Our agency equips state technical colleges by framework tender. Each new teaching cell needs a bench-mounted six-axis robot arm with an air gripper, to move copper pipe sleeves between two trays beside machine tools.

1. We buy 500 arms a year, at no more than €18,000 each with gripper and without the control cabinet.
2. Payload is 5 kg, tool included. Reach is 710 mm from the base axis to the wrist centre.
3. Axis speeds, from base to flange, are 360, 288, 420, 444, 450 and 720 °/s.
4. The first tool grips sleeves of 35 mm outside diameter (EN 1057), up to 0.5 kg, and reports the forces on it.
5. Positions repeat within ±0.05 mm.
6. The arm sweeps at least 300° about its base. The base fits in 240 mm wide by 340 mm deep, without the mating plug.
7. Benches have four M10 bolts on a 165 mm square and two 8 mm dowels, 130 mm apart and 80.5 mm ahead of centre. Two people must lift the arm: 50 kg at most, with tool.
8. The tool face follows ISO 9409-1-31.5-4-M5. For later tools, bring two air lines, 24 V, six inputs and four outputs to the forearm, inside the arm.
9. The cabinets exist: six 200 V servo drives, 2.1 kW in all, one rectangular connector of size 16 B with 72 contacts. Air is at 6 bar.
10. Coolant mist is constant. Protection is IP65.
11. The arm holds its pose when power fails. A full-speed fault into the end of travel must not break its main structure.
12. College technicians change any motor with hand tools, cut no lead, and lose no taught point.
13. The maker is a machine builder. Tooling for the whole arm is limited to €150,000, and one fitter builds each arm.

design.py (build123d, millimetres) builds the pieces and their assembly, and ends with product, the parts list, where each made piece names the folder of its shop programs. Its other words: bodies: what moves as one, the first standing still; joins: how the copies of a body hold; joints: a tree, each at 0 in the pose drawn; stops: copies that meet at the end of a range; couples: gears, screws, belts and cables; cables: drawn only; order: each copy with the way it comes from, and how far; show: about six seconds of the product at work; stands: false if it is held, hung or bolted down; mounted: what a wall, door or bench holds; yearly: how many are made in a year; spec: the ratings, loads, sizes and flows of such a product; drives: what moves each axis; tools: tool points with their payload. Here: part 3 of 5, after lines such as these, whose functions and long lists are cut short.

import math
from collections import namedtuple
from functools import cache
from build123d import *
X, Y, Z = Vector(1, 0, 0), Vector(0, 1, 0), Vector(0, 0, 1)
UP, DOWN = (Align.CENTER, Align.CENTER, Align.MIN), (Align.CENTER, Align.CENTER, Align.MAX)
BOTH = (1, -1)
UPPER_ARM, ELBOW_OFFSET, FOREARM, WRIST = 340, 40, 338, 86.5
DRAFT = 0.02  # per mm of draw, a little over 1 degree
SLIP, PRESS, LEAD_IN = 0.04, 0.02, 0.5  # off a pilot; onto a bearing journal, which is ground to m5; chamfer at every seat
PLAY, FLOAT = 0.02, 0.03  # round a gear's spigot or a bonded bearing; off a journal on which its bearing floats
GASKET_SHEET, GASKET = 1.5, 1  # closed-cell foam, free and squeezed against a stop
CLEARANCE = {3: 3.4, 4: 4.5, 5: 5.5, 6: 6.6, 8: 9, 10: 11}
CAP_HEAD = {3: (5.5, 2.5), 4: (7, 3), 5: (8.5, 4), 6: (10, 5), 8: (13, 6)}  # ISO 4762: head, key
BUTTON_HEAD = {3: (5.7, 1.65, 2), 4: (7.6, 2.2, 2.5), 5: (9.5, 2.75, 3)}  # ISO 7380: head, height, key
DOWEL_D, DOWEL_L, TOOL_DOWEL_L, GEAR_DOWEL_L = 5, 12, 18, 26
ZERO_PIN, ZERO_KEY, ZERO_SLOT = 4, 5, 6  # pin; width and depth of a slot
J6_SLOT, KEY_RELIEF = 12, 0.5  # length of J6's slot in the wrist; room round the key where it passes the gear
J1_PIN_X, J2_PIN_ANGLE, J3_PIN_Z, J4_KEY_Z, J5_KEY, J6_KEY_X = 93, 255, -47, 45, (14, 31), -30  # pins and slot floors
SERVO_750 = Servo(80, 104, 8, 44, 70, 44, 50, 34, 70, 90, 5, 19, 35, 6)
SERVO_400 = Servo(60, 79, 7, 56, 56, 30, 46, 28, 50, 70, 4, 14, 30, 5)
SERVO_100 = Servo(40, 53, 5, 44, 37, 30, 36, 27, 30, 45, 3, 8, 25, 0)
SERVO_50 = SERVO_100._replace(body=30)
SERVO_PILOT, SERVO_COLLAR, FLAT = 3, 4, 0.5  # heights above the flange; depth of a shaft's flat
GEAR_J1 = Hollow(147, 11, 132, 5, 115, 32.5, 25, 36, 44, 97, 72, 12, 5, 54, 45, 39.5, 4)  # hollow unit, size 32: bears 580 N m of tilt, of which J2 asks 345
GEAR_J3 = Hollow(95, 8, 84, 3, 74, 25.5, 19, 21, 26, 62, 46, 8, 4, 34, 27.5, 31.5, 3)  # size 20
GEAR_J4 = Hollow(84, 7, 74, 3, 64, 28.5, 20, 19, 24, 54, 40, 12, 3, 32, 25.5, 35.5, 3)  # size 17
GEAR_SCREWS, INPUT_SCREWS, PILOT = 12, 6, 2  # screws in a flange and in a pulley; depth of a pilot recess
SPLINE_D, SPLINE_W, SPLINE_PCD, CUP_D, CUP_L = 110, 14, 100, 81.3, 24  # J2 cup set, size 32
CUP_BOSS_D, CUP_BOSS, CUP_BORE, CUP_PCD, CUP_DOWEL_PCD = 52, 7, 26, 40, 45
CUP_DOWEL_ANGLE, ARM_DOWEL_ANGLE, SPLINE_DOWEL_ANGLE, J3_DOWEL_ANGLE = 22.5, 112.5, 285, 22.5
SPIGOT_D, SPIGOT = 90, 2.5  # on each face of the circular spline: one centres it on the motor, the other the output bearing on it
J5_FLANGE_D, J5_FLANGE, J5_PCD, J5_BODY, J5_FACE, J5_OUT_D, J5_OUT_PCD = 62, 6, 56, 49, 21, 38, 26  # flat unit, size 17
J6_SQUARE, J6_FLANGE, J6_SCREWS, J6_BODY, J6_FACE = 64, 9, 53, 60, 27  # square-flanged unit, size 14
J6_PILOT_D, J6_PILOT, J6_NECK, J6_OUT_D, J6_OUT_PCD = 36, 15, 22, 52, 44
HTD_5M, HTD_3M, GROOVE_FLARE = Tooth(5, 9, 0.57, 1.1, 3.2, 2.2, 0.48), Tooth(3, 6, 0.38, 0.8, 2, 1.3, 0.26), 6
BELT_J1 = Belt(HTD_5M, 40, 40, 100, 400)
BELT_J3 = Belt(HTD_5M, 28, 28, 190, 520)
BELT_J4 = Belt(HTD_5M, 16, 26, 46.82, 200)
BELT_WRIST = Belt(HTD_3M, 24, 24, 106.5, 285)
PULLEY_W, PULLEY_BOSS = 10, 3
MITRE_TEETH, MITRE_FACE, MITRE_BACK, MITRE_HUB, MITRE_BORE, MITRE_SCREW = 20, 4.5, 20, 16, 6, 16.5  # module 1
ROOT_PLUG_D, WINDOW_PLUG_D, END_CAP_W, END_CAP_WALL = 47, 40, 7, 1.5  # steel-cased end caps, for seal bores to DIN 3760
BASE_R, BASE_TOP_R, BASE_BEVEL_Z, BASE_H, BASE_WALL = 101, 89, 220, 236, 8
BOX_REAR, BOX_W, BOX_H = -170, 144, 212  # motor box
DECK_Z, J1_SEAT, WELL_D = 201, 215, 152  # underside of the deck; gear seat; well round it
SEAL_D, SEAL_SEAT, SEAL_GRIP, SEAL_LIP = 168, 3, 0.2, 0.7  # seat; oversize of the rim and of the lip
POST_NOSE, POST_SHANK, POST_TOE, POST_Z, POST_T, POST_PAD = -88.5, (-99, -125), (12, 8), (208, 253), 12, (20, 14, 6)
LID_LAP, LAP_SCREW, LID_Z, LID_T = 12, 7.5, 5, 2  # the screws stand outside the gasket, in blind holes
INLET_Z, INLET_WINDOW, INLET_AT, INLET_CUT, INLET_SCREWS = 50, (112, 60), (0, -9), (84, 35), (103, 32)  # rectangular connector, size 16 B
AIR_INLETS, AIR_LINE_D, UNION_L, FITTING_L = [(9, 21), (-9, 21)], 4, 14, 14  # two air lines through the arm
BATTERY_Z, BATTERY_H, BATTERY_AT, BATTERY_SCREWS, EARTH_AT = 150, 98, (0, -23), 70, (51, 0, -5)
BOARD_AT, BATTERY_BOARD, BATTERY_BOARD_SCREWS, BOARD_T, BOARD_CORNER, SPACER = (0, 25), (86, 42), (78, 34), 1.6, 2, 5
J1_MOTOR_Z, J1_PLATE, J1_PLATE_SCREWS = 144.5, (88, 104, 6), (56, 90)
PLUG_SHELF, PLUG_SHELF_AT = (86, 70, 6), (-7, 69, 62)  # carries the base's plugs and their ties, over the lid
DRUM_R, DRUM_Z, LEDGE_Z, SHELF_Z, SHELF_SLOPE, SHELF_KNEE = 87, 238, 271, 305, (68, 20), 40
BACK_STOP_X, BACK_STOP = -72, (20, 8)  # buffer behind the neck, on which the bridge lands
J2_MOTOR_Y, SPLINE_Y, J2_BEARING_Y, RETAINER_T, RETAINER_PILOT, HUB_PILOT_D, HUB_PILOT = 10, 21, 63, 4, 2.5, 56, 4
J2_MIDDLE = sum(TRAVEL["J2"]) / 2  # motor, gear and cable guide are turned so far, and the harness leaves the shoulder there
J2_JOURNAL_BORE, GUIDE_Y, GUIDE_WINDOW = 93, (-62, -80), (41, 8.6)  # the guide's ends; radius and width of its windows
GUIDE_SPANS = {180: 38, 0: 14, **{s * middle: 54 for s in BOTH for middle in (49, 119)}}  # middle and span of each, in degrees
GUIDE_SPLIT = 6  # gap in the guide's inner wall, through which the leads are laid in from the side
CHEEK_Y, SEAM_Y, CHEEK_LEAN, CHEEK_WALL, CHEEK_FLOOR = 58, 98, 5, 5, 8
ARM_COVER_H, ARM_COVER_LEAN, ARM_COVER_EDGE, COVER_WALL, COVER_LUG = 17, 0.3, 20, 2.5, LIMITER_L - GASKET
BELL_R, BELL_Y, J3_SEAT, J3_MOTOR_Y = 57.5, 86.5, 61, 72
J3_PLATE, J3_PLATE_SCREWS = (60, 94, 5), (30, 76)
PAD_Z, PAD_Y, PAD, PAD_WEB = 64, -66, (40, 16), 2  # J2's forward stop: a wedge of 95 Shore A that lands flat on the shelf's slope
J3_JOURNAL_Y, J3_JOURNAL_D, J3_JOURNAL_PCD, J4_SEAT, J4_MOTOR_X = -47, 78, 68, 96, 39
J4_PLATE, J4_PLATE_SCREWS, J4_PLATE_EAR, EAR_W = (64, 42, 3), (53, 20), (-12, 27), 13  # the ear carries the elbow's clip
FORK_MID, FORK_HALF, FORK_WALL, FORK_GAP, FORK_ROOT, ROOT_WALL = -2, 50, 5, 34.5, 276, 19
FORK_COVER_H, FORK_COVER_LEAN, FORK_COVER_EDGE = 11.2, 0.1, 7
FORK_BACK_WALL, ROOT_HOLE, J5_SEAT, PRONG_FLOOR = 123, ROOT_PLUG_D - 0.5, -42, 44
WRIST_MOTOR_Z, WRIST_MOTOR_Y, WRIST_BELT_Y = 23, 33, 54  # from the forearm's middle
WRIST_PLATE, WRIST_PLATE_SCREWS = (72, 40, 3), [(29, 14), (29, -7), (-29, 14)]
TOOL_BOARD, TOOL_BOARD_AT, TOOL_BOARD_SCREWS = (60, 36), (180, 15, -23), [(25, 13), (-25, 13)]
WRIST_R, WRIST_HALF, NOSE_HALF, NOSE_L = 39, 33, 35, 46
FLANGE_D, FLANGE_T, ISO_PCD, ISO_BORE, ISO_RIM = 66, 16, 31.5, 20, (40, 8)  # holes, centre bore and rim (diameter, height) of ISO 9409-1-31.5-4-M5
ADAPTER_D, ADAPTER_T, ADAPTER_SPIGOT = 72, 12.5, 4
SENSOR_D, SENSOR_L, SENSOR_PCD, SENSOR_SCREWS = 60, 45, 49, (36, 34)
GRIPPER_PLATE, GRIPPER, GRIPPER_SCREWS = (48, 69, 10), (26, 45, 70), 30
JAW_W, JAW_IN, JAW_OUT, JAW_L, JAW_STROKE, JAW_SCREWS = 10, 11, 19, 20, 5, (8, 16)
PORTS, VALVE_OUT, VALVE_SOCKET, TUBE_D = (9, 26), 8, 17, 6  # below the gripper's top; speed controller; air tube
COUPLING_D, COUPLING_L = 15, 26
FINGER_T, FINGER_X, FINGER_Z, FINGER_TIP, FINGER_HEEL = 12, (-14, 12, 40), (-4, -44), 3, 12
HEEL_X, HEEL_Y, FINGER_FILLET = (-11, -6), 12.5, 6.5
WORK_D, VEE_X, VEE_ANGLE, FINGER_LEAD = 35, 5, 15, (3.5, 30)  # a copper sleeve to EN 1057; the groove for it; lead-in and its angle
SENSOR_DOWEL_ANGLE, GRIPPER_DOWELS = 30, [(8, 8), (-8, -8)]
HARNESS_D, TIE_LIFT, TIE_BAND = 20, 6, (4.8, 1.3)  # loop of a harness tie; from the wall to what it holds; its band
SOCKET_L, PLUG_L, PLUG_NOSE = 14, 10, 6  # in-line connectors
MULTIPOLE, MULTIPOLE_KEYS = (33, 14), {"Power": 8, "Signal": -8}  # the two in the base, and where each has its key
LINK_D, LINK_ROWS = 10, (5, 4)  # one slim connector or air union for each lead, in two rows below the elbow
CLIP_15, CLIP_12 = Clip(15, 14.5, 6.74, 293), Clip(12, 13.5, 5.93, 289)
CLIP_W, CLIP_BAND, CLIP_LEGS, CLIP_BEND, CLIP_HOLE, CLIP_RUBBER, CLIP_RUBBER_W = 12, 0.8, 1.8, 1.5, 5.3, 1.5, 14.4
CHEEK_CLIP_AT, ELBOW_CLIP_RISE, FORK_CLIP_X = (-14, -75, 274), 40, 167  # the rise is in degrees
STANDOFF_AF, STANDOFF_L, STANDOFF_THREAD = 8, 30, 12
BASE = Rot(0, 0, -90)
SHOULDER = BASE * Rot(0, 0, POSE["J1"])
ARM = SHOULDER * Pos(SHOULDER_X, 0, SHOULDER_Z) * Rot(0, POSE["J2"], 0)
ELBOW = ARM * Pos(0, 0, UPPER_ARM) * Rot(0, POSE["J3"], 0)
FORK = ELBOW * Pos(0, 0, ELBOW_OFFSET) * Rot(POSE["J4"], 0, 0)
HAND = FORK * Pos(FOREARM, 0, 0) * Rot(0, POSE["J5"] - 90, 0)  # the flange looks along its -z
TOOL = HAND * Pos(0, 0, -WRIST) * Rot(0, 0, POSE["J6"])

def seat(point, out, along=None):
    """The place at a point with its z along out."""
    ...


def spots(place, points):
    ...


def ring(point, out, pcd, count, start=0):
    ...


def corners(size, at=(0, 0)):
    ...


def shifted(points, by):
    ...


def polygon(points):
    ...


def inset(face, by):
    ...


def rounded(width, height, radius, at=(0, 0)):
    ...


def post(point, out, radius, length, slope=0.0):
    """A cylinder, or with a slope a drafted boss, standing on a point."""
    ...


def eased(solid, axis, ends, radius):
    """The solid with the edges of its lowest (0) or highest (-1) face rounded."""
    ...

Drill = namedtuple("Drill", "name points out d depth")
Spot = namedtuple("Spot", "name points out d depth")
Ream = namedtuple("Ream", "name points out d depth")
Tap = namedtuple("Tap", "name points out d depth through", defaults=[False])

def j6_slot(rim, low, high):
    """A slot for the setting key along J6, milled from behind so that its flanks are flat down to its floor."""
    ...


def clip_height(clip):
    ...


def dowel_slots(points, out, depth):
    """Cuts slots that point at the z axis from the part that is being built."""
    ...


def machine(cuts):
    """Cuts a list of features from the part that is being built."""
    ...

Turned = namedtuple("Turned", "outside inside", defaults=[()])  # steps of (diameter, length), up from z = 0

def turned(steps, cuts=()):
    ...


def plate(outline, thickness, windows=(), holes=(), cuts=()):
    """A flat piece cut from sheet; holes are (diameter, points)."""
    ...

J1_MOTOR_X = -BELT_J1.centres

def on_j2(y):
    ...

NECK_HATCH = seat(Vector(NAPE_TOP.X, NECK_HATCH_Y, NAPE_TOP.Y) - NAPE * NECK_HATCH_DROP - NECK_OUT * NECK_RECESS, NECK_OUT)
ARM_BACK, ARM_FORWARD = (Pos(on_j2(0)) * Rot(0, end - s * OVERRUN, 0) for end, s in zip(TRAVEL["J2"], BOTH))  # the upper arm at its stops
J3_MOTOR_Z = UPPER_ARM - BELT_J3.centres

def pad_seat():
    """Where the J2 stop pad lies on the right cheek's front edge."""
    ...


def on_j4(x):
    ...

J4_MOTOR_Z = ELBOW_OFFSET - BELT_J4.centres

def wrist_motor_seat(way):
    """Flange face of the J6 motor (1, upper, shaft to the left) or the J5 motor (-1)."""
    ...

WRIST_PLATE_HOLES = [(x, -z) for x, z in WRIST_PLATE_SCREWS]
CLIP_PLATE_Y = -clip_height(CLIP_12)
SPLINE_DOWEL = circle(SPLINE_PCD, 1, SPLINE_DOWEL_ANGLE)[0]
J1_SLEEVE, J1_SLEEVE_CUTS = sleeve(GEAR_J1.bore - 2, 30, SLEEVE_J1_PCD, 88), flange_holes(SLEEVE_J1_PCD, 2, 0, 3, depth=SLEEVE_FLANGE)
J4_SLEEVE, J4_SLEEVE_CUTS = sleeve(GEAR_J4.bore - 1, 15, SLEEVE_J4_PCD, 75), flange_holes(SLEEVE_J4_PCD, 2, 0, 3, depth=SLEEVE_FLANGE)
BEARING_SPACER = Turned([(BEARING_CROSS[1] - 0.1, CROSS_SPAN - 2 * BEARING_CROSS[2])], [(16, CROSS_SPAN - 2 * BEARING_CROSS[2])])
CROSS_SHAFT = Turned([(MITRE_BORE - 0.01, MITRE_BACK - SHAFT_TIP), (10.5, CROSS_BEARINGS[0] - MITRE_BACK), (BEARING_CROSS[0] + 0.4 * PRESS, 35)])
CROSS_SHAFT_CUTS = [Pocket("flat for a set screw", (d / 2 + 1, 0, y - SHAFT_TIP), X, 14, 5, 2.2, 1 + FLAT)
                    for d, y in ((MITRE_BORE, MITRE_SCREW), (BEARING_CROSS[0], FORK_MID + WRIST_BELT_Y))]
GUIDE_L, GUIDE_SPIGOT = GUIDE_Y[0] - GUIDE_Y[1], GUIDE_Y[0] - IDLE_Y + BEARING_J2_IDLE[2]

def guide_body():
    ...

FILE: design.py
def make_j2_cable_guide():
    """Holds the harness (window toward -x) and the J2 motor's leads (+x) still between journal and brake, and clear of both.
    Its inner wall is split at both windows: off the brake, the plugs pass through its bore and the leads slip in or out sideways."""
    with BuildPart() as guide:
        add(guide_body())
        add(post((0, 0, 0), Z, SERVO_750.brake_d / 2 + 0.3, GUIDE_L, -DRAFT / 2), mode=Mode.SUBTRACT)
        with BuildSketch():
            for middle, span in GUIDE_SPANS.items():
                SlotArc(Edge.make_circle(GUIDE_WINDOW[0], start_angle=-span / 2, end_angle=span / 2), GUIDE_WINDOW[1], rotation=middle)
        extrude(amount=GUIDE_L, taper=-0.6, mode=Mode.SUBTRACT)
        fillet(guide.edges(Select.LAST).group_by(Axis.Z)[-1], 0.6)
        with BuildSketch():
            Rectangle(2 * GUIDE_WINDOW[0], GUIDE_SPLIT)
        extrude(amount=GUIDE_L, taper=-0.6, mode=Mode.SUBTRACT)
    return guide.part


def make_j1_sleeve():
    return turned(J1_SLEEVE, J1_SLEEVE_CUTS)


def make_j4_sleeve():
    return turned(J4_SLEEVE, J4_SLEEVE_CUTS)


def make_bearing_spacer():
    return turned(BEARING_SPACER)


def make_cross_shaft():
    return turned(CROSS_SHAFT, CROSS_SHAFT_CUTS)


# ================================================================ belt drives
def pitch_radius(tooth, teeth):
    return teeth * tooth.pitch / (2 * math.pi)


def tip_radius(tooth, teeth):
    return round(pitch_radius(tooth, teeth) - tooth.land, 2)


def groove_flank(tooth, teeth, by=0):
    """Half an HTD groove along x, or a path that far from it: root, both ends of the flank and end of the tip; then the centres of root and tip."""
    outside, radius = tip_radius(tooth, teeth), tooth.groove / 2
    along = X.rotate(Axis.Z, GROOVE_FLARE)
    normal, root = Z.cross(along), X * (outside - tooth.depth + radius)
    foot = root + normal * (radius + tooth.tip)
    tip = foot + along * (math.sqrt((outside - tooth.tip) ** 2 - foot.dot(normal) ** 2) - foot.dot(along))
    return [root - X * (radius - by), root + normal * (radius - by), tip - normal * (tooth.tip + by), tip + tip.normalized() * (tooth.tip + by), root, tip]


def grooves(tooth, teeth):
    bottom, low, high, crest, *_ = groove_flank(tooth, teeth)
    with BuildSketch() as groove:
        with BuildLine():
            RadiusArc(bottom, low, tooth.groove / 2)
            Line(low, high)
            RadiusArc(high, crest, -tooth.tip)
            Polyline(crest, crest + X, (crest.X + 1, 0))
            mirror(about=Plane.XZ)
        make_face()
    with BuildSketch() as sketch, PolarLocations(0, teeth):
        add(groove.face())
    return sketch.sketch


def pulley_blank(belt, gear):
    return Turned([(2 * tip_radius(belt.tooth, belt.driven), PULLEY_W)], [(gear.bore, PULLEY_W - PILOT), (gear.in_d, PILOT)])


def pulley_cuts(gear):
    return [Drill("screws", ring(Z * (PULLEY_W - PILOT), Z, gear.in_pcd, INPUT_SCREWS), Z, CLEARANCE[gear.in_screw], PULLEY_W - 1)]


def hollow_pulley(belt, gear):
    """The pulley that is screwed to a hollow gear's input."""
    with BuildPart() as pulley:
        add(turned(pulley_blank(belt, gear), pulley_cuts(gear)))
        extrude(grooves(belt.tooth, belt.driven), PULLEY_W, dir=Z, mode=Mode.SUBTRACT)
    return pulley.part


def make_j1_gear_pulley():
    return hollow_pulley(BELT_J1, GEAR_J1)


def make_j3_gear_pulley():
    return hollow_pulley(BELT_J3, GEAR_J3)


def make_j4_gear_pulley():
    return hollow_pulley(BELT_J4, GEAR_J4)


def key_top(servo):
    """How far from the axis a set screw meets the shaft's key or flat."""
    return servo.shaft / 2 + (0.4 * servo.key if servo.key else -FLAT)


def keyway(servo, length):
    with Locations((0, 0, -length)):
        Box(key_top(servo) + 0.2, servo.key + 0.02, 2 * length, align=(Align.MIN, Align.CENTER, Align.MIN), mode=Mode.SUBTRACT)


def make_pulley(belt, servo, flanged=True):
    """A bought pulley, its teeth about z = 0, with a set screw along x."""
    radius, width = tip_radius(belt.tooth, belt.driver), belt.tooth.width + 1
    with BuildPart() as pulley:
        Cylinder(radius, width)
        extrude(grooves(belt.tooth, belt.driver), width, both=True, mode=Mode.SUBTRACT)
        add([post(Z * s * width / 2, Z * s, radius + 2.5 if flanged else radius - 3, 1) for s in BOTH])
        add(post(-Z * (width / 2 + 1), -Z, servo.shaft / 2 + 1.3 + servo.key, PULLEY_BOSS))
        Hole(servo.shaft / 2 + 0.01)
        if servo.key:
            keyway(servo, 20)
        add(post((0, 0, 0), X, 1.5, radius + 1), mode=Mode.SUBTRACT)
    return pulley.part


def belt_point(belt, s, h):
    """The point s along the pitch line, clockwise from the top of the motor's pulley, and h outside it."""
    r1, r2 = pitch_radius(belt.tooth, belt.driver), pitch_radius(belt.tooth, belt.driven)
    a = math.asin((r1 - r2) / belt.centres)
    run, wrap = belt.centres * math.cos(a), r2 * (math.pi - 2 * a)
    if s < run:
        x, r, turn, on = 0, r1, math.pi / 2 - a, s
    elif s < 2 * run + wrap:
        x, r, turn, on = belt.centres, r2, math.pi / 2 - a - min(s - run, wrap) / r2, max(s - run - wrap, 0)
    else:
        x, r, turn, on = 0, r1, a - math.pi / 2 - (s - 2 * run - wrap) / r1, 0
    return Vector(x + (r + h) * math.cos(turn) + on * math.sin(turn), (r + h) * math.sin(turn) - on * math.cos(turn))


def make_belt(belt):
    tooth = belt.tooth
    half = [(0.47, 0), (0.42, 0.55), (0.18, 0.9)]
    form = [(-u, v) for u, v in half] + half[::-1]
    inside = [belt_point(belt, (k + 0.5) * tooth.pitch + u * tooth.groove, -tooth.land - v * tooth.depth)
              for k in range(belt.length // tooth.pitch) for u, v in form]
    r1, r2 = (pitch_radius(tooth, n) + tooth.back for n in (belt.driver, belt.driven))
    a = belt_point(belt, 0, tooth.back)
    b = X * belt.centres + a * (r2 / r1)
    with BuildPart() as piece:
        with BuildSketch(Plane.XY.offset(-tooth.width / 2)):
            with BuildLine():
                Line(a, b)
                ThreePointArc(b, (belt.centres + r2, 0), (b.X, -b.Y))
                Line((b.X, -b.Y), (a.X, -a.Y))
                ThreePointArc((a.X, -a.Y), (-r1, 0), a)
            make_face()
            add(polygon(inside[::-1]), mode=Mode.SUBTRACT)
        extrude(amount=tooth.width, dir=Z)
    return piece.part


Stage = namedtuple("Stage", "motor rotor belt driver driven")

def belt_stage(belt, motor, gear_axis):
    """Places of a belt stage, each pulley turned so that its grooves take the belt's teeth.
    gear_axis is the middle of the driven pulley."""
    out = Plane(motor).z_dir
    reach = (Vector(gear_axis) - motor.position).dot(out)
    middle = motor.position + out * reach
    place = seat(middle, out, Vector(gear_axis) - middle)
    pitch = belt.tooth.pitch
    first = belt_point(belt, belt.length - pitch / 2, 0)
    second = belt_point(belt, (belt.centres // pitch + 2.5) * pitch, 0) - X * belt.centres
    driver = place * Rot(0, 0, math.degrees(math.atan2(first.Y, first.X)))
    driven = place * Pos(belt.centres, 0) * Rot(0, 0, math.degrees(math.atan2(second.Y, second.X)))
    return Stage(motor, driver * Pos(0, 0, -reach), place, driver, driven)


def input_reach(gear):
    """From a hollow gear's seat to the middle of its pulley."""
    return gear.in_z + PULLEY_W / 2 - PILOT


FLIP = Rot(180, 0, 0)
J1 = belt_stage(BELT_J1, seat((J1_MOTOR_X, 0, J1_MOTOR_Z), Z), (0, 0, J1_SEAT - input_reach(GEAR_J1)))
J3 = belt_stage(BELT_J3, seat((0, J3_MOTOR_Y, J3_MOTOR_Z), Y), (0, J3_SEAT + input_reach(GEAR_J3), UPPER_ARM))
J4 = belt_stage(BELT_J4, seat((J4_MOTOR_X, 0, J4_MOTOR_Z), X), on_j4(J4_SEAT - input_reach(GEAR_J4)))
J5 = belt_stage(BELT_WRIST, wrist_motor_seat(-1), (FOREARM, FORK_MID - WRIST_BELT_Y, 0))
J6 = belt_stage(BELT_WRIST, wrist_motor_seat(1), (FOREARM, FORK_MID + WRIST_BELT_Y, 0))
J3 = J3._replace(driven=J3.driven * FLIP)  # this gear's output looks toward the motor's tail

MotorPlate = namedtuple("MotorPlate", "servo size corner slots screw slide ears", defaults=[()])  # slide: direction of the slots, in degrees
J1_MOTOR_PLATE = MotorPlate(SERVO_750, J1_PLATE, 6, corners(J1_PLATE_SCREWS), 5, 0)
J3_MOTOR_PLATE = MotorPlate(SERVO_400, J3_PLATE, 13, corners(J3_PLATE_SCREWS), 4, 90)
J4_MOTOR_PLATE = MotorPlate(SERVO_100, J4_PLATE, 6, corners(J4_PLATE_SCREWS), 4, 90, [J4_PLATE_EAR])
WRIST_MOTOR_PLATE = MotorPlate(SERVO_50, WRIST_PLATE, 4, WRIST_PLATE_HOLES, 3, 0)
TAKE_UP = 3  # travel in the slots, to tension the belt


def motor_plate_cuts(spec):
    return [Tap("motor screws", ring(Z * spec.size[2], Z, spec.servo.pcd, 4, 45), Z, spec.servo.screw, spec.size[2] + 2)]


def motor_plate(spec):
    with BuildSketch() as slots, Locations(*spec.slots):
        SlotCenterToCenter(TAKE_UP, CLEARANCE[spec.screw], rotation=spec.slide)
    with BuildSketch() as outline:
        RectangleRounded(*spec.size[:2], spec.corner)
        for ear in spec.ears:
            SlotCenterPoint((ear[0], ear[1] / 2), ear, EAR_W)
            with Locations(ear):
                Circle(CLEARANCE[5] / 2, mode=Mode.SUBTRACT)
    return plate(outline.face(), spec.size[2], slots.faces(), [(spec.servo.pilot + 0.4, [(0, 0)])], motor_plate_cuts(spec))


def make_j1_motor_plate():
    return motor_plate(J1_MOTOR_PLATE)


def make_j3_motor_plate():
    return motor_plate(J3_MOTOR_PLATE)


def make_j4_motor_plate():
    return motor_plate(J4_MOTOR_PLATE)


def make_wrist_motor_plate():
    return motor_plate(WRIST_MOTOR_PLATE)


# ================================================================ servo motors: flange on z = 0, shaft up, plugs toward +x
def servo_tail(servo):
    return -servo.body - servo.brake


def servo_plug(servo, way):
    """Where the power (1) or encoder (-1) cable leaves its plug."""
    return Vector(servo.encoder_d / 2 - 2, way * servo.encoder_d / 7, servo_tail(servo) - servo.encoder / 2)


def make_servo_stator(servo):
    relief = CAP_HEAD[servo.screw][0] + 1
    with BuildPart() as stator:
        Box(servo.frame, servo.frame, servo.body, align=DOWN)
        Cylinder(servo.corner / 2, servo.body, align=DOWN, mode=Mode.INTERSECT)
        with BuildSketch(Plane.XY.offset(-servo.flange)), PolarLocations(servo.pcd / 2 + relief / 2, 4, 45):
            Rectangle(2 * relief, servo.frame)
        extrude(amount=-servo.body, mode=Mode.SUBTRACT)
        Cylinder(servo.pilot / 2 - 0.01, SERVO_PILOT, align=UP)
        with PolarLocations(servo.pcd / 2, 4, 45):
            Hole(CLEARANCE[servo.screw] / 2)
        Hole(servo.shaft / 2 + 1.55)  # front bearing and seal
        add(post(-Z * servo.flange, -Z, 0.27 * servo.frame + 0.4, servo.body), mode=Mode.SUBTRACT)
    return stator.part


def make_servo_rotor(servo):
    with BuildPart() as rotor:
        Cylinder(servo.shaft / 2, servo.shaft_l, align=UP)
        chamfer(rotor.edges().sort_by(Axis.Z)[-1], LEAD_IN)
        add(post(Z * SERVO_COLLAR, -Z, servo.shaft / 2 + 1.5, SERVO_COLLAR - servo_tail(servo) + 4))
        add(post(-Z * (servo.flange + 0.5), -Z, 0.27 * servo.frame, servo.body - servo.flange - 1))  # magnets
        add(post(-Z * (servo.body + 8), -Z, 0.38 * servo.brake_d, 3))  # brake disc
        add(post(Z * (servo_tail(servo) - 3), -Z, 0.3 * servo.encoder_d, 1))  # code disc
        with Locations((key_top(servo), 0, servo.shaft_l - servo.key / 2)):
            if servo.key:
                Box(servo.key, servo.key, servo.shaft_l - 12, align=(Align.MAX, Align.CENTER, Align.MAX))
            else:
                Box(2, servo.shaft, servo.shaft_l - 10, align=(Align.MIN, Align.CENTER, Align.MAX), mode=Mode.SUBTRACT)
        if servo.key:
            add(post(Z * servo.shaft_l, -Z, 2.5, 12), mode=Mode.SUBTRACT)  # M5 in the shaft's end
    return rotor.part


def make_servo_brake(servo):
    with BuildPart() as brake:
        add(post(-Z * servo.body, -Z, servo.brake_d / 2, servo.brake))
        add(post(-Z * (servo.body + 7.7), -Z, 0.38 * servo.brake_d + 1, 3.6), mode=Mode.SUBTRACT)
        Hole(servo.shaft / 2 + 1.55, 200)  # rear bearing
    return brake.part


def make_servo_encoder(servo):
    tail = servo_tail(servo)
    with BuildPart() as cap:
        add(eased(post(Z * tail, -Z, servo.encoder_d / 2, servo.encoder), Axis.Z, [0], 2))
        with Locations((servo.encoder_d / 2 - 8, 0, tail - 6)):
            Box(10, servo.encoder_d, servo.encoder, align=(Align.MIN, Align.CENTER, Align.MAX), mode=Mode.SUBTRACT)
        with Locations(*[servo_plug(servo, s) for s in BOTH]):  # keyed plugs
            Box(7, servo.encoder_d / 4, 12, align=(Align.MAX, Align.CENTER, Align.CENTER))
        add(post(Z * tail, -Z, 0.3 * servo.encoder_d + 1, 5), mode=Mode.SUBTRACT)
    return cap.part


# ================================================================ strain wave gears: seat on z = 0, output up
def blind(points, out, d, depth):
    add([post(p, -out, d / 2, depth) for p in points], mode=Mode.SUBTRACT)


def output_holes(gear):
    return ring(Z * gear.face, Z, gear.out_pcd, gear.out_n), Z, gear.out_screw, 2 * gear.out_screw


def input_holes(gear):
    return ring(-Z * gear.in_z, Z, gear.in_pcd, INPUT_SCREWS), -Z, gear.in_screw, gear.in_screw + 2


J5_OUTPUT_HOLES = ring(Z * J5_FACE, Z, J5_OUT_PCD, 6), Z, 3, 6
J6_OUTPUT_HOLES = ring(Z * J6_FACE, Z, J6_OUT_PCD, 8, 22.5), Z, 3, 6


def make_hollow_gear_housing(gear):
    with BuildPart() as housing:
        add(post(-Z * gear.depth, Z, gear.body / 2 - 0.01, gear.depth + gear.face - PILOT - 1))
        chamfer(housing.edges().filter_by(GeomType.CIRCLE), 0.8)
        Cylinder(gear.flange_d / 2, gear.flange, align=UP)
        with PolarLocations(gear.pcd / 2, GEAR_SCREWS, 15):
            Hole(CLEARANCE[gear.screw] / 2)
        add(post(Z * 2, Z, gear.out_d / 2 + 0.05, gear.face), mode=Mode.SUBTRACT)  # crossed roller race
        Hole(gear.shaft / 2 + 0.05)
    return housing.part


def make_hollow_gear_output(gear, dowelled=False):
    with BuildPart() as output:
        add(post(Z * gear.face, -Z, gear.out_d / 2 - 0.01, gear.face - 2.3))
        chamfer(output.edges().filter_by(GeomType.CIRCLE), LEAD_IN)
        blind(*output_holes(gear))
        if dowelled:
            dowel_slots(ring(Z * gear.face, Z, gear.out_pcd, 2, J3_DOWEL_ANGLE), Z, DOWEL_L / 2 + 1)
        Hole(gear.shaft / 2 + 0.45)
    return output.part


def make_hollow_gear_input(gear):
    with BuildPart() as shaft:
        add(post(-Z * gear.in_z, Z, gear.in_d / 2 - 0.01, gear.in_z - gear.depth - 0.4))
        chamfer(shaft.edges().sort_by(Axis.Z)[0], LEAD_IN)
        add(post(-Z * gear.in_z, Z, gear.shaft / 2, gear.in_z + gear.face - 1))
        blind(*input_holes(gear))
        Hole(gear.bore / 2)
    return shaft.part


def make_circular_spline():
    with BuildPart() as spline:
        Cylinder(SPLINE_D / 2 - 0.01, SPLINE_W, align=UP)
        chamfer(spline.edges().filter_by(GeomType.CIRCLE), 1)
        add(post(-Z * SPIGOT, Z, (SPIGOT_D - PLAY) / 2, SPLINE_W + 2 * SPIGOT))
        chamfer([spline.edges().sort_by(Axis.Z)[end] for end in (0, -1)], 0.3)
        Hole(CUP_D / 2 + 0.1)  # the fine teeth are drawn smooth
        with PolarLocations(SPLINE_PCD / 2, GEAR_SCREWS):
            Hole(CLEARANCE[5] / 2)
        dowel_slots([Vector(SPLINE_DOWEL)], -Z, SPLINE_W)
    return spline.part


def make_flexspline():
    r, boss, top, wall = CUP_D / 2 - 0.2, CUP_BOSS_D / 2, SPLINE_W + CUP_L, 1
    with BuildPart() as cup:
        with BuildSketch(Plane.XZ):
            Polygon((r - wall, 0.5), (r, 0.5), (r, top - 4), (r - 3, top - 1), (boss, top - 1), (boss, top), (CUP_BORE / 2, top), (CUP_BORE / 2, top - CUP_BOSS),
                    (boss, top - CUP_BOSS), (boss, top - 1 - wall), (r - 3.4, top - 1 - wall), (r - wall, top - 4.4), align=None)
        revolve(axis=Axis.Z)
        with PolarLocations(CUP_PCD / 2, 8):
            Hole(CLEARANCE[8] / 2)
        with PolarLocations(CUP_DOWEL_PCD / 2, 2, CUP_DOWEL_ANGLE):
            Hole(DOWEL_D / 2 + 0.01)
    return cup.part


WAVE_END = SERVO_750.shaft_l + 0.5


def make_wave_generator():
    """Cam and thin ball bearing, in the motor's coordinates."""
    low = SPLINE_Y - J2_MOTOR_Y + 1
    with BuildPart() as cam:
        add(post(Z * low, Z, CUP_D / 2 - 1.5, SPLINE_W - 2))
        with BuildSketch(Plane.XY.offset(low + SPLINE_W - 2)):
            Circle(35.5)
            Circle(31, mode=Mode.SUBTRACT)
        extrude(amount=-3, mode=Mode.SUBTRACT)
        add(post(Z * SERVO_COLLAR, Z, 15.5, WAVE_END - 2.4 - SERVO_COLLAR))
        add(post(Z * SERVO_COLLAR, Z, 12.5, WAVE_END - SERVO_COLLAR))  # runs inside the heads of the flexspline's screws
        Hole(SERVO_750.shaft / 2 + 0.01)
        keyway(SERVO_750, WAVE_END - 2.45)
    return cam.part


def make_j5_gear_housing():
    with BuildPart() as housing:
        Cylinder(J5_BODY / 2 - 0.01, J5_FACE - PILOT - 1, align=UP)
        chamfer(housing.edges().sort_by(Axis.Z)[-1], LEAD_IN)
        Cylinder(J5_FLANGE_D / 2, J5_FLANGE, align=DOWN)
        with PolarLocations(J5_PCD / 2, 8, 22.5):
            Hole(CLEARANCE[3] / 2)
        Cylinder(J5_OUT_D / 2 - 2, J5_FACE, align=UP, mode=Mode.SUBTRACT)
        add(post(Z * 8.7, Z, J5_OUT_D / 2 + 0.05, J5_FACE), mode=Mode.SUBTRACT)
        Hole(SERVO_50.shaft / 2 + 0.05)
    return housing.part


def make_j6_gear_housing():
    with BuildPart() as housing:
        extrude(rounded(J6_SQUARE, J6_SQUARE, 5), J6_FLANGE)
        Cylinder(J6_BODY / 2, J6_FACE - 3.5, align=UP)
        Cylinder(J6_PILOT_D / 2 - 0.01, J6_PILOT, align=DOWN)
        chamfer(housing.edges().sort_by(Axis.Z)[0], LEAD_IN)
        Cylinder(J6_NECK / 2, NOSE_L - MITRE_BACK - 1, align=DOWN)
        with Locations(*corners((J6_SCREWS, J6_SCREWS))):
            Hole(CLEARANCE[4] / 2)
        blind([(J6_SQUARE / 2, s * 15, J6_FLANGE / 2) for s in BOTH], X, 2.5, 3)  # spanner holes
        with Locations((J6_KEY_X + KEY_RELIEF, 0)):  # way for the setting key
            Box(ZERO_KEY, ZERO_KEY + 2 * KEY_RELIEF, J6_FACE, align=(Align.MAX, Align.CENTER, Align.MIN), mode=Mode.SUBTRACT)
        Cylinder(17, J6_FACE, align=UP, mode=Mode.SUBTRACT)
        add(post(Z * 8.7, Z, J6_OUT_D / 2 + 0.05, J6_FACE), mode=Mode.SUBTRACT)
        Hole(5.05)
    return housing.part


def make_wrist_gear_output(diameter, face, holes):
    with BuildPart() as output:
        add(post(Z * 9, Z, diameter / 2 - 0.01, face - 9))
        chamfer(output.edges().sort_by(Axis.Z)[-1], LEAD_IN)
        blind(*holes)
    return output.part


def make_wrist_gear_input(steps):
    """Wave generator on its shaft; steps are (diameter, reach below the seat), the last with a flat."""
    d, reach = steps[-1]
    with BuildPart() as shaft:
        add(post(Z * 0.3, Z, 16, 8.4))
        for diameter, length in steps:
            add(post(Z, -Z, diameter / 2, length + 1))
        with Locations((d / 2 - FLAT, 0, -reach)):
            Box(2, d, 12, align=(Align.MIN, Align.CENTER, Align.MIN), mode=Mode.SUBTRACT)
    return shaft.part


def make_mitre_gear():
    """Straight bevel gear with its apex at the origin; each tooth has the form of its back cone's spur gear."""
    cone = MITRE_TEETH / 2 * math.sqrt(2)
    small, pressure, backlash = 1 - MITRE_FACE / cone, math.radians(20), 0.08

    def flank(h):
        angle = math.acos(min(cone * math.cos(pressure) / (cone + h), 1))
        half = (math.pi / 4 - backlash / 2) / cone + math.tan(pressure) - pressure - math.tan(angle) + angle
        return (cone + h) * math.cos(half) - cone, (cone + h) * math.sin(half)

    form = [flank(h) for h in (-1.7, -0.8, -0.4, 0, 0.5, 1)]
    form += [(v, -u) for v, u in form[::-1]]
    ray, outward = (X + Z).normalized(), (X - Z).normalized()
    tooth = Solid.make_loft([Wire.make_polygon([(ray * cone + outward * v + Y * u) * s for v, u in form]) for s in (1, small)], ruled=True)
    root = ray * cone - outward * 1.25
    toe, heel = root * (small - 0.02), root * 1.02
    with BuildPart() as gear:
        with BuildSketch(Plane.XZ):
            Polygon((0, toe.Z), (toe.X, toe.Z), (heel.X, heel.Z), (MITRE_HUB / 2, 13), (MITRE_HUB / 2, MITRE_BACK), (0, MITRE_BACK), align=None)
        revolve(axis=Axis.Z)
        with PolarLocations(0, MITRE_TEETH):
            add(tooth)
        Hole(MITRE_BORE / 2 + 0.01)
        add(post(Z * MITRE_SCREW, X, 1.5, MITRE_HUB), mode=Mode.SUBTRACT)
    return gear.part


def make_bearing_ring(size, outer):
    """One ring of a sealed bearing; the outer one carries the rolling elements and seals."""
    bore, outside, width = size
    section, third = outside - bore, width / 3
    race, rib, rim = bore + 0.2 * section, bore + 0.3 * section, outside - 0.3 * section
    if outer:
        seal = [(rim, 0.6), (rib + 0.1, third - 0.58)]
        return turned(Turned([(outside, width)], [*seal, (race + 0.1, third - 0.04), *seal[::-1]]))
    return turned(Turned([(rib, third), (race, third), (rib, third)], [(bore, width)]))


# ================================================================ tool
FLANGE_WEB = WRIST - NOSE_L - J6_FACE
FLANGE_SCREWS_AT, FLANGE_SINK = ring((0, 0, 0), Z, J6_OUT_PCD, 8, 22.5), FLANGE_WEB - 5
ISO_SCREWS, ISO_DOWEL = ring((0, 0, 0), Z, ISO_PCD, 4, 45), X * ISO_PCD / 2
TOOL_FLANGE = Turned([ISO_RIM, (FLANGE_D, FLANGE_T - ISO_RIM[1])], [(ISO_BORE, FLANGE_WEB), (J6_OUT_D, FLANGE_T - FLANGE_WEB)])
TOOL_FLANGE_CUTS = [
    Spot("gear screw heads", FLANGE_SCREWS_AT, -Z, 6, FLANGE_SINK),
    Drill("gear screws", FLANGE_SCREWS_AT, -Z, CLEARANCE[3], FLANGE_WEB + 0.5),
    Tap("tool screws", ISO_SCREWS, -Z, 5, 8),
    Ream("tool dowel", [ISO_DOWEL], -Z, DOWEL_D, 7),
    j6_slot(FLANGE_D / 2, -ZERO_KEY, FLANGE_T + ZERO_KEY),
]
ADAPTER_SINK, SINK, DOWEL_OUT = 7, 4.5, 4
SENSOR_DOWELS = ring((0, 0, 0), Z, SENSOR_PCD, 2, SENSOR_DOWEL_ANGLE)
SENSOR_ADAPTER = Turned([(ADAPTER_D, ADAPTER_T - 3), (FLANGE_D - 1, 3), (ISO_BORE - SLIP, ADAPTER_SPIGOT)])
SENSOR_ADAPTER_CUTS = [
    Spot("flange screw heads", ISO_SCREWS, -Z, 9.5, ADAPTER_SINK),
    Drill("flange screws", ISO_SCREWS, -Z, CLEARANCE[5], ADAPTER_T + 0.5),
    Tap("sensor screws", ring((0, 0, 0), Z, SENSOR_PCD, 4), -Z, 4, 8.5),
    Ream("dowel", [ISO_DOWEL], -Z, DOWEL_D, ADAPTER_T + 0.5),
    Ream("sensor dowels", SENSOR_DOWELS, -Z, DOWEL_D, DOWEL_L - DOWEL_OUT),
]
SENSOR = TOOL * Pos(0, 0, -ADAPTER_T)
GRIP = SENSOR * Pos(0, 0, -SENSOR_L - GRIPPER_PLATE[2])  # top of the gripper
JAWS = GRIP * Pos(0, 0, -GRIPPER[2])
GRIPPER_HOLES = [Vector(0, s * GRIPPER_SCREWS / 2, 0) for s in BOTH], Z, 4, 8
PORT_HOLES = [Vector(0, GRIPPER[1] / 2, -z) for z in PORTS], Y, 5, 4.5
SENSOR_HOLES = spots(Pos(0, 0, -SENSOR_L), corners(SENSOR_SCREWS)), -Z, 4, 8
JAW_HOLES = [Vector(0, JAW_OUT, -z) for z in JAW_SCREWS], Y, 3, JAW_OUT - JAW_IN
GRIPPER_PLATE_CUTS = [
    Spot("gripper screw heads", shifted(GRIPPER_HOLES[0], Z * GRIPPER_PLATE[2]), Z, 7.5, SINK),
    Drill("gripper screws", shifted(GRIPPER_HOLES[0], Z * GRIPPER_PLATE[2]), Z, CLEARANCE[4], GRIPPER_PLATE[2] + 0.5),
    Drill("sensor screws", spots(Pos(0, 0, GRIPPER_PLATE[2]), corners(SENSOR_SCREWS)), Z, CLEARANCE[4], GRIPPER_PLATE[2] + 0.5),
    Spot("sensor screw heads", spots(Pos(), corners(SENSOR_SCREWS)), -Z, 7.5, SINK),
    Ream("dowels of sensor and gripper", shifted(GRIPPER_DOWELS, Z * GRIPPER_PLATE[2]), Z, DOWEL_D, GRIPPER_PLATE[2] + 0.5),
]


def make_tool_flange():
    return turned(TOOL_FLANGE, TOOL_FLANGE_CUTS)


def make_sensor_adapter():
    return turned(SENSOR_ADAPTER, SENSOR_ADAPTER_CUTS)


def make_gripper_plate():
    return plate(rounded(*GRIPPER_PLATE[:2], 2), GRIPPER_PLATE[2], cuts=GRIPPER_PLATE_CUTS)


def finger_outline(way, heel=False, vee=False):
    """A finger from above. The upright groove centres sleeves of 31 to 38 and takes the work at mid-stroke; the heel stands clear behind it."""
    rear, knee, tip = FINGER_X
    back, slope = JAW_OUT + FINGER_T, math.radians(VEE_ANGLE)
    root = WORK_D / 2 / math.cos(slope) + JAW_STROKE / 2
    half = (root - JAW_OUT) / math.tan(slope)
    points = [(rear, HEEL_Y), (HEEL_X[0], HEEL_Y), (HEEL_X[1], JAW_OUT)] if heel else [(rear, JAW_OUT)]
    points += [(VEE_X - half, JAW_OUT), (VEE_X, root), (VEE_X + half, JAW_OUT)] * vee
    outline = polygon([(x, way * y) for x, y in [*points, (knee, JAW_OUT), (tip, back - FINGER_TIP), (tip, back), (rear, back)]][::way])
    hollows = [v for v in outline.vertices() if round(v.X, 3) in (HEEL_X[1], VEE_X)]
    return outline.fillet_2d(FINGER_FILLET, hollows) if hollows else outline


def finger_cuts(way):
    points = [(0, way * (JAW_OUT + FINGER_T), -z) for z in JAW_SCREWS]
    return [Spot("screw heads", points, Y * way, 6, FINGER_T / 2), Drill("screws", points, Y * way, CLEARANCE[3], FINGER_T + 0.5)]


def finger(way):
    with BuildPart() as piece:
        extrude(Pos(0, 0, -JAW_L) * finger_outline(way), FINGER_Z[0] + JAW_L, dir=Z)
        extrude(Pos(0, 0, -JAW_L) * finger_outline(way, vee=True), -FINGER_Z[1] - JAW_L, dir=-Z)
        split(bisect_by=Plane((0, way * (JAW_OUT + FINGER_LEAD[0]), FINGER_Z[1]), z_dir=(Y * way).rotate(Axis.X, way * FINGER_LEAD[1])))
        extrude(Pos(0, 0, -JAW_L) * finger_outline(way, heel=True, vee=True), FINGER_HEEL, dir=-Z)
        machine(finger_cuts(way))
    return piece.part


def make_left_finger():
    return finger(1)


def make_right_finger():
    return finger(-1)


def hole_and_slot(dowels, out):
    """The first dowel places a unit, and the second only clocks it."""
    blind(dowels[:1], out, DOWEL_D + PLAY, DOWEL_OUT + 1)
    dowel_slots([Vector(dowels[1])], out, DOWEL_OUT + 1)


def make_force_sensor():
    with BuildPart() as sensor:
        with Locations((0, 0, -SENSOR_L)):
            add(turned(Turned([(SENSOR_D, 8), (SENSOR_D - 2, 1), (SENSOR_D, SENSOR_L - 21), (SENSOR_D - 1, 12)])))
        with Locations((0, 0, -5)), PolarLocations(SENSOR_PCD / 2, 4):
            Hole(CLEARANCE[4] / 2)
            Cylinder(3.8, SENSOR_L, align=DOWN, mode=Mode.SUBTRACT)
        extrude(seat((-12, -26, -27), -Y) * rounded(14, 18, 3), 12)  # lead outlet
        blind(*SENSOR_HOLES)
        extrude(seat((-12, 26, -23), Y) * rounded(10, 12, 2), 9)  # second outlet
        hole_and_slot(SENSOR_DOWELS, Z)
        hole_and_slot(shifted(GRIPPER_DOWELS, -Z * SENSOR_L), -Z)
    return sensor.part


def make_gripper_body():
    depth, width, height = GRIPPER
    with BuildPart() as body:
        extrude(rounded(depth, width, 1.5), -height)
        with Locations((0, 0, -height)):  # guide of the jaws
            Box(JAW_W + 0.1, 2 * JAW_OUT, 3, align=UP, mode=Mode.SUBTRACT)
            with Locations((0, 0, 2)):
                Box(JAW_W + 4.1, 2 * JAW_OUT, 8, align=UP, mode=Mode.SUBTRACT)
        for y, z, d, deep in ((15, 27, 5, depth), (16.5, 45, 4, 4), (7.5, 55.5, 4, 4)):  # mounting holes and pins
            blind([(depth / 2, s * y, -z) for s in BOTH], X, d, deep)
        blind(*GRIPPER_HOLES)
        hole_and_slot(GRIPPER_DOWELS, Z)
        blind(*PORT_HOLES)
        extrude(seat((-depth / 2, 0, -27), -X) * rounded(20, 26, 2), 11)  # switch box
    return body.part


def make_gripper_jaw():
    with BuildPart() as jaw:
        with Locations((0, JAW_IN, 2.05)):
            Box(JAW_W, JAW_OUT - JAW_IN, JAW_L + 2.05, align=(Align.CENTER, Align.MIN, Align.MAX))
            Box(JAW_W + 4, JAW_OUT - JAW_IN, 7.9, align=(Align.CENTER, Align.MIN, Align.MIN))
            with Locations((0.15, 0, 0)):  # rack
                Box(JAW_W / 2 + 1.85, 2 * (JAW_IN - JAW_STROKE), 7.9, align=(Align.MIN, Align.MAX, Align.MIN))
        blind(*JAW_HOLES)
    return jaw.part


def make_speed_controller():
    with BuildPart() as valve:
        Cylinder(5.5, 14, align=UP)
        Cylinder(2.5, 3, align=DOWN)
        add(post(Z * VALVE_OUT, X, 5, VALVE_SOCKET))
        blind([(VALVE_SOCKET, 0, VALVE_OUT)], X, TUBE_D, 8)
        blind([Z * 14], Z, 4, 5)
        blind([(VALVE_SOCKET, 0, VALVE_OUT)], X, 2.5, VALVE_SOCKET)  # air way, past the needle
        Hole(1.25)
    return valve.part


def make_speed_needle():
    with BuildPart() as needle:
        add(post(Z * 10, Z, 2, 12))
        with BuildSketch(Plane.XY.offset(14)):
            RegularPolygon(4.3, 6)
        extrude(amount=4)
        add(post(Z * 21, Z, 3, 4.5))
    return needle.part


# ================================================================ fittings, seals and boards
def make_air_coupling():
    with BuildPart() as coupling:
        Cylinder(COUPLING_D / 2, COUPLING_L)
        chamfer(coupling.edges().filter_by(GeomType.CIRCLE), 3)
        Hole(TUBE_D / 2)
    return coupling.part


TIE_H = 6.5  # middle of the tie's loop above the cover


def make_tie_mount():
    with BuildPart() as mount:
        extrude(rounded(19, 19, 2), 2.5)
        with BuildSketch(Plane.XZ), Locations((0, TIE_H)):
            SlotOverall(2 * TUBE_D + 3.4, TUBE_D + 3)
            SlotOverall(2 * TUBE_D + 1, TUBE_D + 0.6, mode=Mode.SUBTRACT)
        extrude(amount=1.5, both=True)
    return mount.part


HARNESS_H = TIE_LIFT + HARNESS_D / 2  # middle of a harness tie's loop above the wall
LINK_RISE = LINK_D * math.sin(math.radians(60))
LINKS = [(LINK_D * (k - (count - 1) / 2), s * LINK_RISE / 2) for s, count in zip(BOTH, LINK_ROWS) for k in range(count)]


def disc(diameter):
    return Face(Wire.make_circle(diameter / 2))


def links_outline():
    """Round both rows of slim connectors, the longer row below."""
    ends = [LINKS[k] for k in (0, LINK_ROWS[0] - 1, -1, LINK_ROWS[0])]
    return Face(Wire.make_polygon([(u, -v) for u, v in ends]).offset_2d(LINK_D / 2))


def make_harness_tie(held):
    """A bonded mount, its tie drawn tight round an outline."""
    band = Face(held.outer_wire().offset_2d(TIE_BAND[1]))
    with BuildPart() as mount:
        extrude(rounded(28, 28, 2), 3.5)
        Box(8, 10, TIE_LIFT - 0.5, align=UP)
        with BuildSketch(Plane.XZ), Locations((0, TIE_LIFT - held.bounding_box().min.Y)):
            add(band)
            add(held, mode=Mode.SUBTRACT)
        extrude(amount=TIE_BAND[0] / 2, both=True)
    return mount.part


def plug_nose(outline, key, code):
    """The part of a plug that enters its socket, with a keyway at x = key, and a second one further round if it has a code."""
    with BuildSketch(Plane.XY.offset(SOCKET_L / 2)) as nose:
        add(inset(outline, 1))
        with PolarLocations(0, 2 if code else 1, 0, 2 * code), Locations((key, outline.bounding_box().max.Y - 1)):
            Rectangle(2, 2, mode=Mode.SUBTRACT)
    return nose.sketch


def make_inline_socket(outline, key=0, code=0):
    with BuildPart() as socket:
        extrude(outline, SOCKET_L / 2, both=True)
        extrude(plug_nose(outline, key, code), PLUG_NOSE, dir=-Z, mode=Mode.SUBTRACT)
    return socket.part


def make_inline_plug(outline, key=0, code=0):
    with BuildPart() as plug:
        extrude(Pos(0, 0, SOCKET_L / 2) * inset(outline, 0.5), PLUG_L, dir=Z)
        extrude(plug_nose(outline, key, code), PLUG_NOSE, dir=-Z)
    return plug.part


def make_air_union():
    with BuildPart() as union:
        add(post(-Z * SOCKET_L / 2, Z, LINK_D / 2, SOCKET_L + PLUG_L))
        chamfer(union.edges().filter_by(GeomType.CIRCLE), 1)
        blind([-Z * SOCKET_L / 2], -Z, AIR_LINE_D, 11)
        blind([Z * (SOCKET_L / 2 + PLUG_L)], Z, AIR_LINE_D, 11)
        Hole(1.25)
    return union.part


def make_clip_band(clip):
    """Its legs on z = 0 toward +x, the bundle along y; drawn screwed shut."""
    height, end, upper = clip_height(clip), clip.reach + CLIP_W / 2, CLIP_LEGS - CLIP_BAND / 2
    loop, bend = height - CLIP_BAND / 2, CLIP_BEND + CLIP_BAND / 2
    fall = math.degrees(math.asin((height - upper - bend) / (loop + bend)))
    knee = (loop + bend) * math.cos(math.radians(fall))
    with BuildPart() as band:
        with BuildLine(Plane.XZ) as path:
            Line((end, CLIP_BAND / 2), (0, CLIP_BAND / 2))
            CenterArc((0, height), loop, -90, -270 - fall)
            CenterArc((knee, upper + bend), bend, 180 - fall, 90 + fall)
            Line((knee, upper), (end, upper))
        with BuildSketch(Plane((end, 0, CLIP_BAND / 2), Y, -X)):
            Rectangle(CLIP_W, CLIP_BAND)
        sweep(path=path.line)
        add(post(X * clip.reach, Z, CLIP_HOLE / 2, CLIP_LEGS), mode=Mode.SUBTRACT)
        fillet(band.edges().filter_by(Axis.Z).group_by(Axis.X)[-1], 0.4 * CLIP_W)
    return band.part


def make_clip_rubber(clip):
    """A channel that grips the band's edges; the screw presses its lips flat."""
    with BuildPart() as rubber:
        with BuildSketch(Plane.YZ) as channel:
            with Locations((0, CLIP_RUBBER / 2)):
                Rectangle(CLIP_RUBBER_W, CLIP_RUBBER + 2 * CLIP_BAND)
            with Locations((0, CLIP_BAND / 2)):
                Rectangle(CLIP_W + 0.1, CLIP_BAND + 0.1, mode=Mode.SUBTRACT)
            with Locations((0, -0.5)):
                Rectangle(CLIP_W - 4, 1.2, mode=Mode.SUBTRACT)
        extrude(amount=clip.run)
        revolve(channel.sketch, Axis((0, 0, clip_height(clip)), Y), clip.arc)
        split(bisect_by=Plane.XY)
    return rubber.part


STANDOFF_HOLES = [([Z * z], Z * s, 5, STANDOFF_THREAD) for z, s in ((STANDOFF_L, 1), (0, -1))]


def make_standoff():
    with BuildPart() as standoff:
        Cylinder(0.59 * STANDOFF_AF, STANDOFF_L, align=UP)
        chamfer(standoff.edges().filter_by(GeomType.CIRCLE), 0.08 * STANDOFF_AF)
        with BuildSketch():
            RegularPolygon(STANDOFF_AF / 2, 6, major_radius=False, rotation=30)
        extrude(amount=STANDOFF_L, mode=Mode.INTERSECT)
        for hole in STANDOFF_HOLES:
            blind(*hole)
    return standoff.part


def make_sensor_plug():
    with BuildPart() as plug:
        Cylinder(COUPLING_D / 2, 45, align=UP)
        chamfer(plug.edges().sort_by(Axis.Z)[0], 3)
    return plug.part


def stop_pad_body():
    slope = Vector(SHELF_Z - LEDGE_Z, 0, SHELF_SLOPE[0] - SHELF_SLOPE[1]).normalized() - Y * DRAFT
    landing = (ARM_FORWARD * pad_seat()).inverse() * seat((SHELF_SLOPE[0], 0, LEDGE_Z), slope)
    tip, half = PAD[0] / 2, PAD[1] / 2
    with BuildPart() as pad:
        extrude(polygon([(tip, 0), (half, half), (-half, half), (-tip, 0), (-half, -half), (half, -half)]), PAD[1], taper=3)
        split(bisect_by=Plane(landing))
    return pad.part


def stop_pad_hole():
    return [post((0, 0, 0), Z, CLEARANCE[3] / 2, PAD_WEB), post(Z * PAD_WEB, Z, 3, PAD[1], -DRAFT)]


def stop_pad_cores():
    """Pockets in the pad's seat."""
    return [post(X * s * PAD[0] / 4, Z, 2.5, 6.5, 2 * DRAFT) for s in BOTH]


def make_j2_stop_pad():
    with BuildPart() as pad:
        add(stop_pad_body())
        add(stop_pad_hole() + stop_pad_cores(), mode=Mode.SUBTRACT)
    return pad.part


def make_j2_back_stop():
    with BuildPart() as buffer:
        add(eased(post((0, 0, 0), Z, BACK_STOP[0] / 2, BACK_STOP[1]), Axis.Z, [-1], 1))
        Cylinder(3, 10, align=DOWN)
    return buffer.part


def make_j1_stop_buffer():
    return plate(rounded(*POST_PAD[:2], 1), POST_PAD[2])


def make_shaft_seal(size):
    """Its back on z = 0. Rim and lip have their free sizes."""
    lip, rim, width = size[0] / 2 - SEAL_GRIP, (size[1] + SEAL_GRIP) / 2, size[2]
    with BuildPart() as seal:
        with BuildSketch(Plane.XZ):
            Polygon((lip + 0.8, 0), (rim, 0), (rim, width), (rim - 1.2, width), (rim - 1.2, 1.2), (lip + 1.8, 1.2), (lip + 1.4, width - 0.3),
                    (lip + 0.6, width - 0.3), (lip, width - 1), align=None)
        revolve(axis=Axis.Z)
    return seal.part


def make_air_inlet():
    with BuildPart() as union:
        with BuildSketch():
            RegularPolygon(6, 6, major_radius=False)
        extrude(amount=4)
        Cylinder(4.2, 2 * UNION_L)
        Cylinder(5, 8, align=DOWN)
        for s in BOTH:
            blind([Z * s * UNION_L], Z * s, AIR_LINE_D, 12)
        Hole(1.25)
    return union.part


def make_air_fitting():
    with BuildPart() as fitting:
        Cylinder(4, FITTING_L, align=UP)
        Cylinder(2.5, 3, align=DOWN)
        blind([Z * FITTING_L], Z, AIR_LINE_D, 12)
        Hole(1.25)
    return fitting.part


def make_face_seal():
    bore, rim, top = SEAL_D / 2 - 5, SEAL_D / 2 + SEAL_GRIP, DRUM_Z - BASE_H + SEAL_SEAT + SEAL_LIP
    with BuildPart() as seal:
        with BuildSketch(Plane.XZ):
            Polygon((bore, 0), (rim, 0), (rim, SEAL_SEAT - 0.5), (bore + 2, SEAL_SEAT - 0.5), (DRUM_R - 1, top - 1.2), (DRUM_R - 1.5, top), (bore, SEAL_SEAT), align=None)
        revolve(axis=Axis.Z)
    return seal.part


def make_o_ring(size):
    with BuildPart() as seal:
        Torus(sum(size) / 2, size[1] / 2)
    return seal.part


def make_end_cap(bore):
    """Its face on z = 0, flush with the mouth of its bore. The rubber rim has its free size."""
    rim = (bore + SEAL_GRIP) / 2
    with BuildPart() as plug:
        Cylinder(rim, END_CAP_W, align=DOWN)
        chamfer(plug.edges().filter_by(GeomType.CIRCLE), LEAD_IN)
        add(post(-Z * END_CAP_WALL, -Z, rim - END_CAP_WALL, END_CAP_W), mode=Mode.SUBTRACT)
    return plug.part


def make_tool_socket():
    with BuildPart() as socket:
        with BuildSketch():
            RegularPolygon(9.5, 6, major_radius=False)
        extrude(amount=3)
        Cylinder(8, 10, align=DOWN)
        blind([Z * 3], Z, 12, 8)
    return socket.part


def make_socket_cap():
    with BuildPart() as cap:
        add(eased(post(Z * 3, Z, 16, 4), Axis.Z, [-1], 3))
        add(post(Z * 3, -Z, 6, 6))
    return cap.part


INLET_BACK = 12

def make_base_connector():
    with BuildPart() as inlet:
        extrude(rounded(INLET_SCREWS[0] + 10, 43, 4), 4)
        extrude(rounded(INLET_SCREWS[0] - 10, 43, 5), 29)
        extrude(Pos(0, 0, 29) * rounded(INLET_CUT[0] + 2, 36, 3), -12, mode=Mode.SUBTRACT)
        extrude(rounded(INLET_CUT[0] - 2, INLET_CUT[1] - 2, 3), -INLET_BACK)
        with Locations(*corners(INLET_SCREWS)):
            Hole(CLEARANCE[4] / 2)
        with Locations((0, 0, 17)), GridLocations(5, 5, 12, 6):  # contacts
            Box(1.8, 1.8, 4, mode=Mode.SUBTRACT)
        add([post((x, y, 20), Y * math.copysign(1, y), 2.5, 6) for x, y in corners((44, 42))])  # latch pins
    return inlet.part


def make_battery():
    with BuildPart() as pack:
        extrude(rounded(58, 47, 2), 10)
        extrude(rounded(BATTERY_SCREWS + 8, 10, 3), 2)
        add([post((-25, y, 9), X, 7.25, 50) for y in (-15, 0, 15)])
        with GridLocations(BATTERY_SCREWS, 1, 2, 1):
            Hole(CLEARANCE[3] / 2)
    return pack.part


def make_earth_terminal():
    return plate(rounded(8, 18, 3.9, (0, -5)), 1, holes=[(4.3, [(0, 0)])])


def make_battery_board():
    return plate(rounded(*BATTERY_BOARD, BOARD_CORNER), BOARD_T, holes=[(3.2, corners(BATTERY_BOARD_SCREWS))])


def make_tool_board():
    return plate(rounded(*TOOL_BOARD, BOARD_CORNER), BOARD_T, holes=[(3.2, TOOL_BOARD_SCREWS)])


def make_tube(outside, inside, length):
    with BuildPart() as tube:
        Cylinder(outside / 2, length, align=UP)
        Hole(inside / 2)
    return tube.part


def make_dowel(length, diameter=DOWEL_D):
    return turned(Turned([(diameter, length)]))


@cache
def make_screw(name):
    kind, size = name.rsplit(" M", 1)
    d, length = map(int, size.split("x"))
    with BuildPart() as screw:
        Cylinder(d / 2, length, align=DOWN)
        chamfer(screw.edges().sort_by(Axis.Z)[0], 0.12 * d)
        if kind == "Screw":
            (head, key), height = CAP_HEAD[d], d
            Cylinder(head / 2, height, align=UP)
            chamfer(screw.edges().sort_by(Axis.Z)[-1], 0.1 * d)
        elif kind == "Button screw":
            head, height, key = BUTTON_HEAD[d]
            add(eased(post((0, 0, 0), Z, head / 2, height), Axis.Z, [-1], 0.85 * height))
        else:
            height, key = 0, d / 2
        with BuildSketch(Plane.XY.offset(height)):
            RegularPolygon(key / 2, 6, major_radius=False)
        extrude(amount=-0.5 * d, mode=Mode.SUBTRACT)
    return screw.part


# ================================================================ places
J1_MOTOR, J3_MOTOR, J4_MOTOR = BASE * J1.motor * Rot(0, 0, 180), ARM * J3.motor * Rot(0, 0, 90), ELBOW * J4.motor * Rot(0, 0, 90)
J5_MOTOR, J6_MOTOR = FORK * J5.motor * Rot(0, 0, 180), FORK * J6.motor * Rot(0, 0, 180)
J2_AXIS = SHOULDER * seat(on_j2(0), Y) * Rot(0, 0, J2_MIDDLE)  # its z is the shoulder's y
J2_OUTPUT = ARM * seat((0, 0, 0), Y)
J2_MOTOR = J2_AXIS * Pos(0, 0, J2_MOTOR_Y) * Rot(0, 0, 90)
J1_PULLEY, J3_PULLEY, J4_PULLEY = (frame * stage.driven * Pos(0, 0, -PULLEY_W / 2) for frame, stage in ((BASE, J1), (ARM, J3), (ELBOW, J4)))
J5_INPUT = FORK * J5.driven * FLIP * Pos(0, 0, WRIST_BELT_Y - FORK_MID + J5_SEAT)
CROSS_AXIS = FORK * J6.driven * Pos(0, 0, -FORK_MID - WRIST_BELT_Y)  # from the wrist's centre, with the flats toward its x
CROSS_TURN = Plane(HAND.inverse() * CROSS_AXIS).x_dir.get_signed_angle(-Z, Y)
J6_INPUT = HAND * seat((0, 0, 0), -Z, Y) * Rot(0, 0, CROSS_TURN + 180 / MITRE_TEETH)
ARM_SEAMS = [ARM * seat((0, s * SEAM_Y, 0), Y * s, -X * s) for s in BOTH]
FORK_SEAMS = [FORK * seat((0, FORK_MID + s * FORK_HALF, 0), Y * s) for s in BOTH]
ON_GASKET, SQUEEZED = Pos(0, 0, GASKET), Pos(0, 0, (GASKET - GASKET_SHEET) / 2)
RECESSED = Pos(0, 0, -GASKET) * SQUEEZED
LID = BASE * Pos(0, 0, LID_Z) * FLIP
BEHIND_PANEL = Rot(0, 180, 0)
TUBE_Y = SEAM_Y + GASKET + ARM_COVER_H + TIE_H
INLET_TIE = Vector(-105, BOX_W / 2 - BASE_WALL - 2 - HARNESS_H, 46)  # where the harness is tied, parted and clamped
BASE_BREAK = Vector(-35, 50, PLUG_SHELF_AT[2] - TIE_LIFT - MULTIPOLE[1])
BASE_TIE = Vector(20, BASE_BREAK.Y, PLUG_SHELF_AT[2] - HARNESS_H)
CHEEK_TIE = Vector(0, -CHEEK_Y - CHEEK_FLOOR - HARNESS_H, 175)
LINK_TIE = Vector(-4, -CHEEK_Y - CHEEK_FLOOR, 222)
ELBOW_BREAK = LINK_TIE - Y * (TIE_LIFT + (LINK_D + LINK_RISE) / 2)
HARNESS_TIES = [BASE * seat(INLET_TIE + Y * HARNESS_H, -Y, Z), ARM * seat(CHEEK_TIE + Y * HARNESS_H, -Y),
                BASE * seat(BASE_TIE + Z * HARNESS_H, -Z, Y), SHOULDER * NECK_HATCH * BEHIND_PANEL]
MULTIPOLES = {kind: BASE * seat(BASE_BREAK - Z * s * MULTIPOLE[1] / 2, X) for kind, s in zip(MULTIPOLE_KEYS, BOTH)}
POWER_LINKS, ENCODER_LINKS, TOOL_LINK, AIR_LINKS = (5, 3, 8), (0, 1, 7), 2, (4, 6)  # places in the two rows; the motors' count from J4 to J6
LINK_PLACES = [ARM * Pos(ELBOW_BREAK + p) for p in LINKS]
LEAD_LINKS = {"Lead": POWER_LINKS, "Encoder lead": ENCODER_LINKS, "Tool lead": [TOOL_LINK]}
STANDOFF = seat(spots(J4.motor, [J4_PLATE_EAR])[0], -X, (-Z).rotate(Axis.X, ELBOW_CLIP_RISE))
ELBOW_CLIP = STANDOFF * Pos(-CLIP_15.reach, 0, STANDOFF_L)
FORK_CLIP = seat((FORK_CLIP_X, CLIP_PLATE_Y, 0), Y, Z)
POST_PAD_AT = POST_NOSE - POST_PAD[0] / 2, (DRUM_Z + POST_Z[1]) / 2
TUBE_TIE, TUBE_TIE_WAY = Vector(288, FORK_MID + FORK_HALF + GASKET + FORK_COVER_H + TIE_H, -26), Vector(-1, 0, -0.2)
WRIST_COUPLINGS = [FORK * seat((377 + 7.5 * s, 76 + 4.5 * s, -45), Vector(-0.35, 0.1, 1)) for s in BOTH]
BENCH_COUPLINGS = [BASE * seat((-190 + 5 * s, 235 - 7 * s, COUPLING_D / 2), Vector(1, 0.7, 0).normalized(), Z) for s in BOTH]
SENSOR_PLUG = BASE * seat((-300, 20, COUPLING_D / 2), X, Z)

Fixing = namedtuple("Fixing", "screw body frame points out")  # points lie under the heads
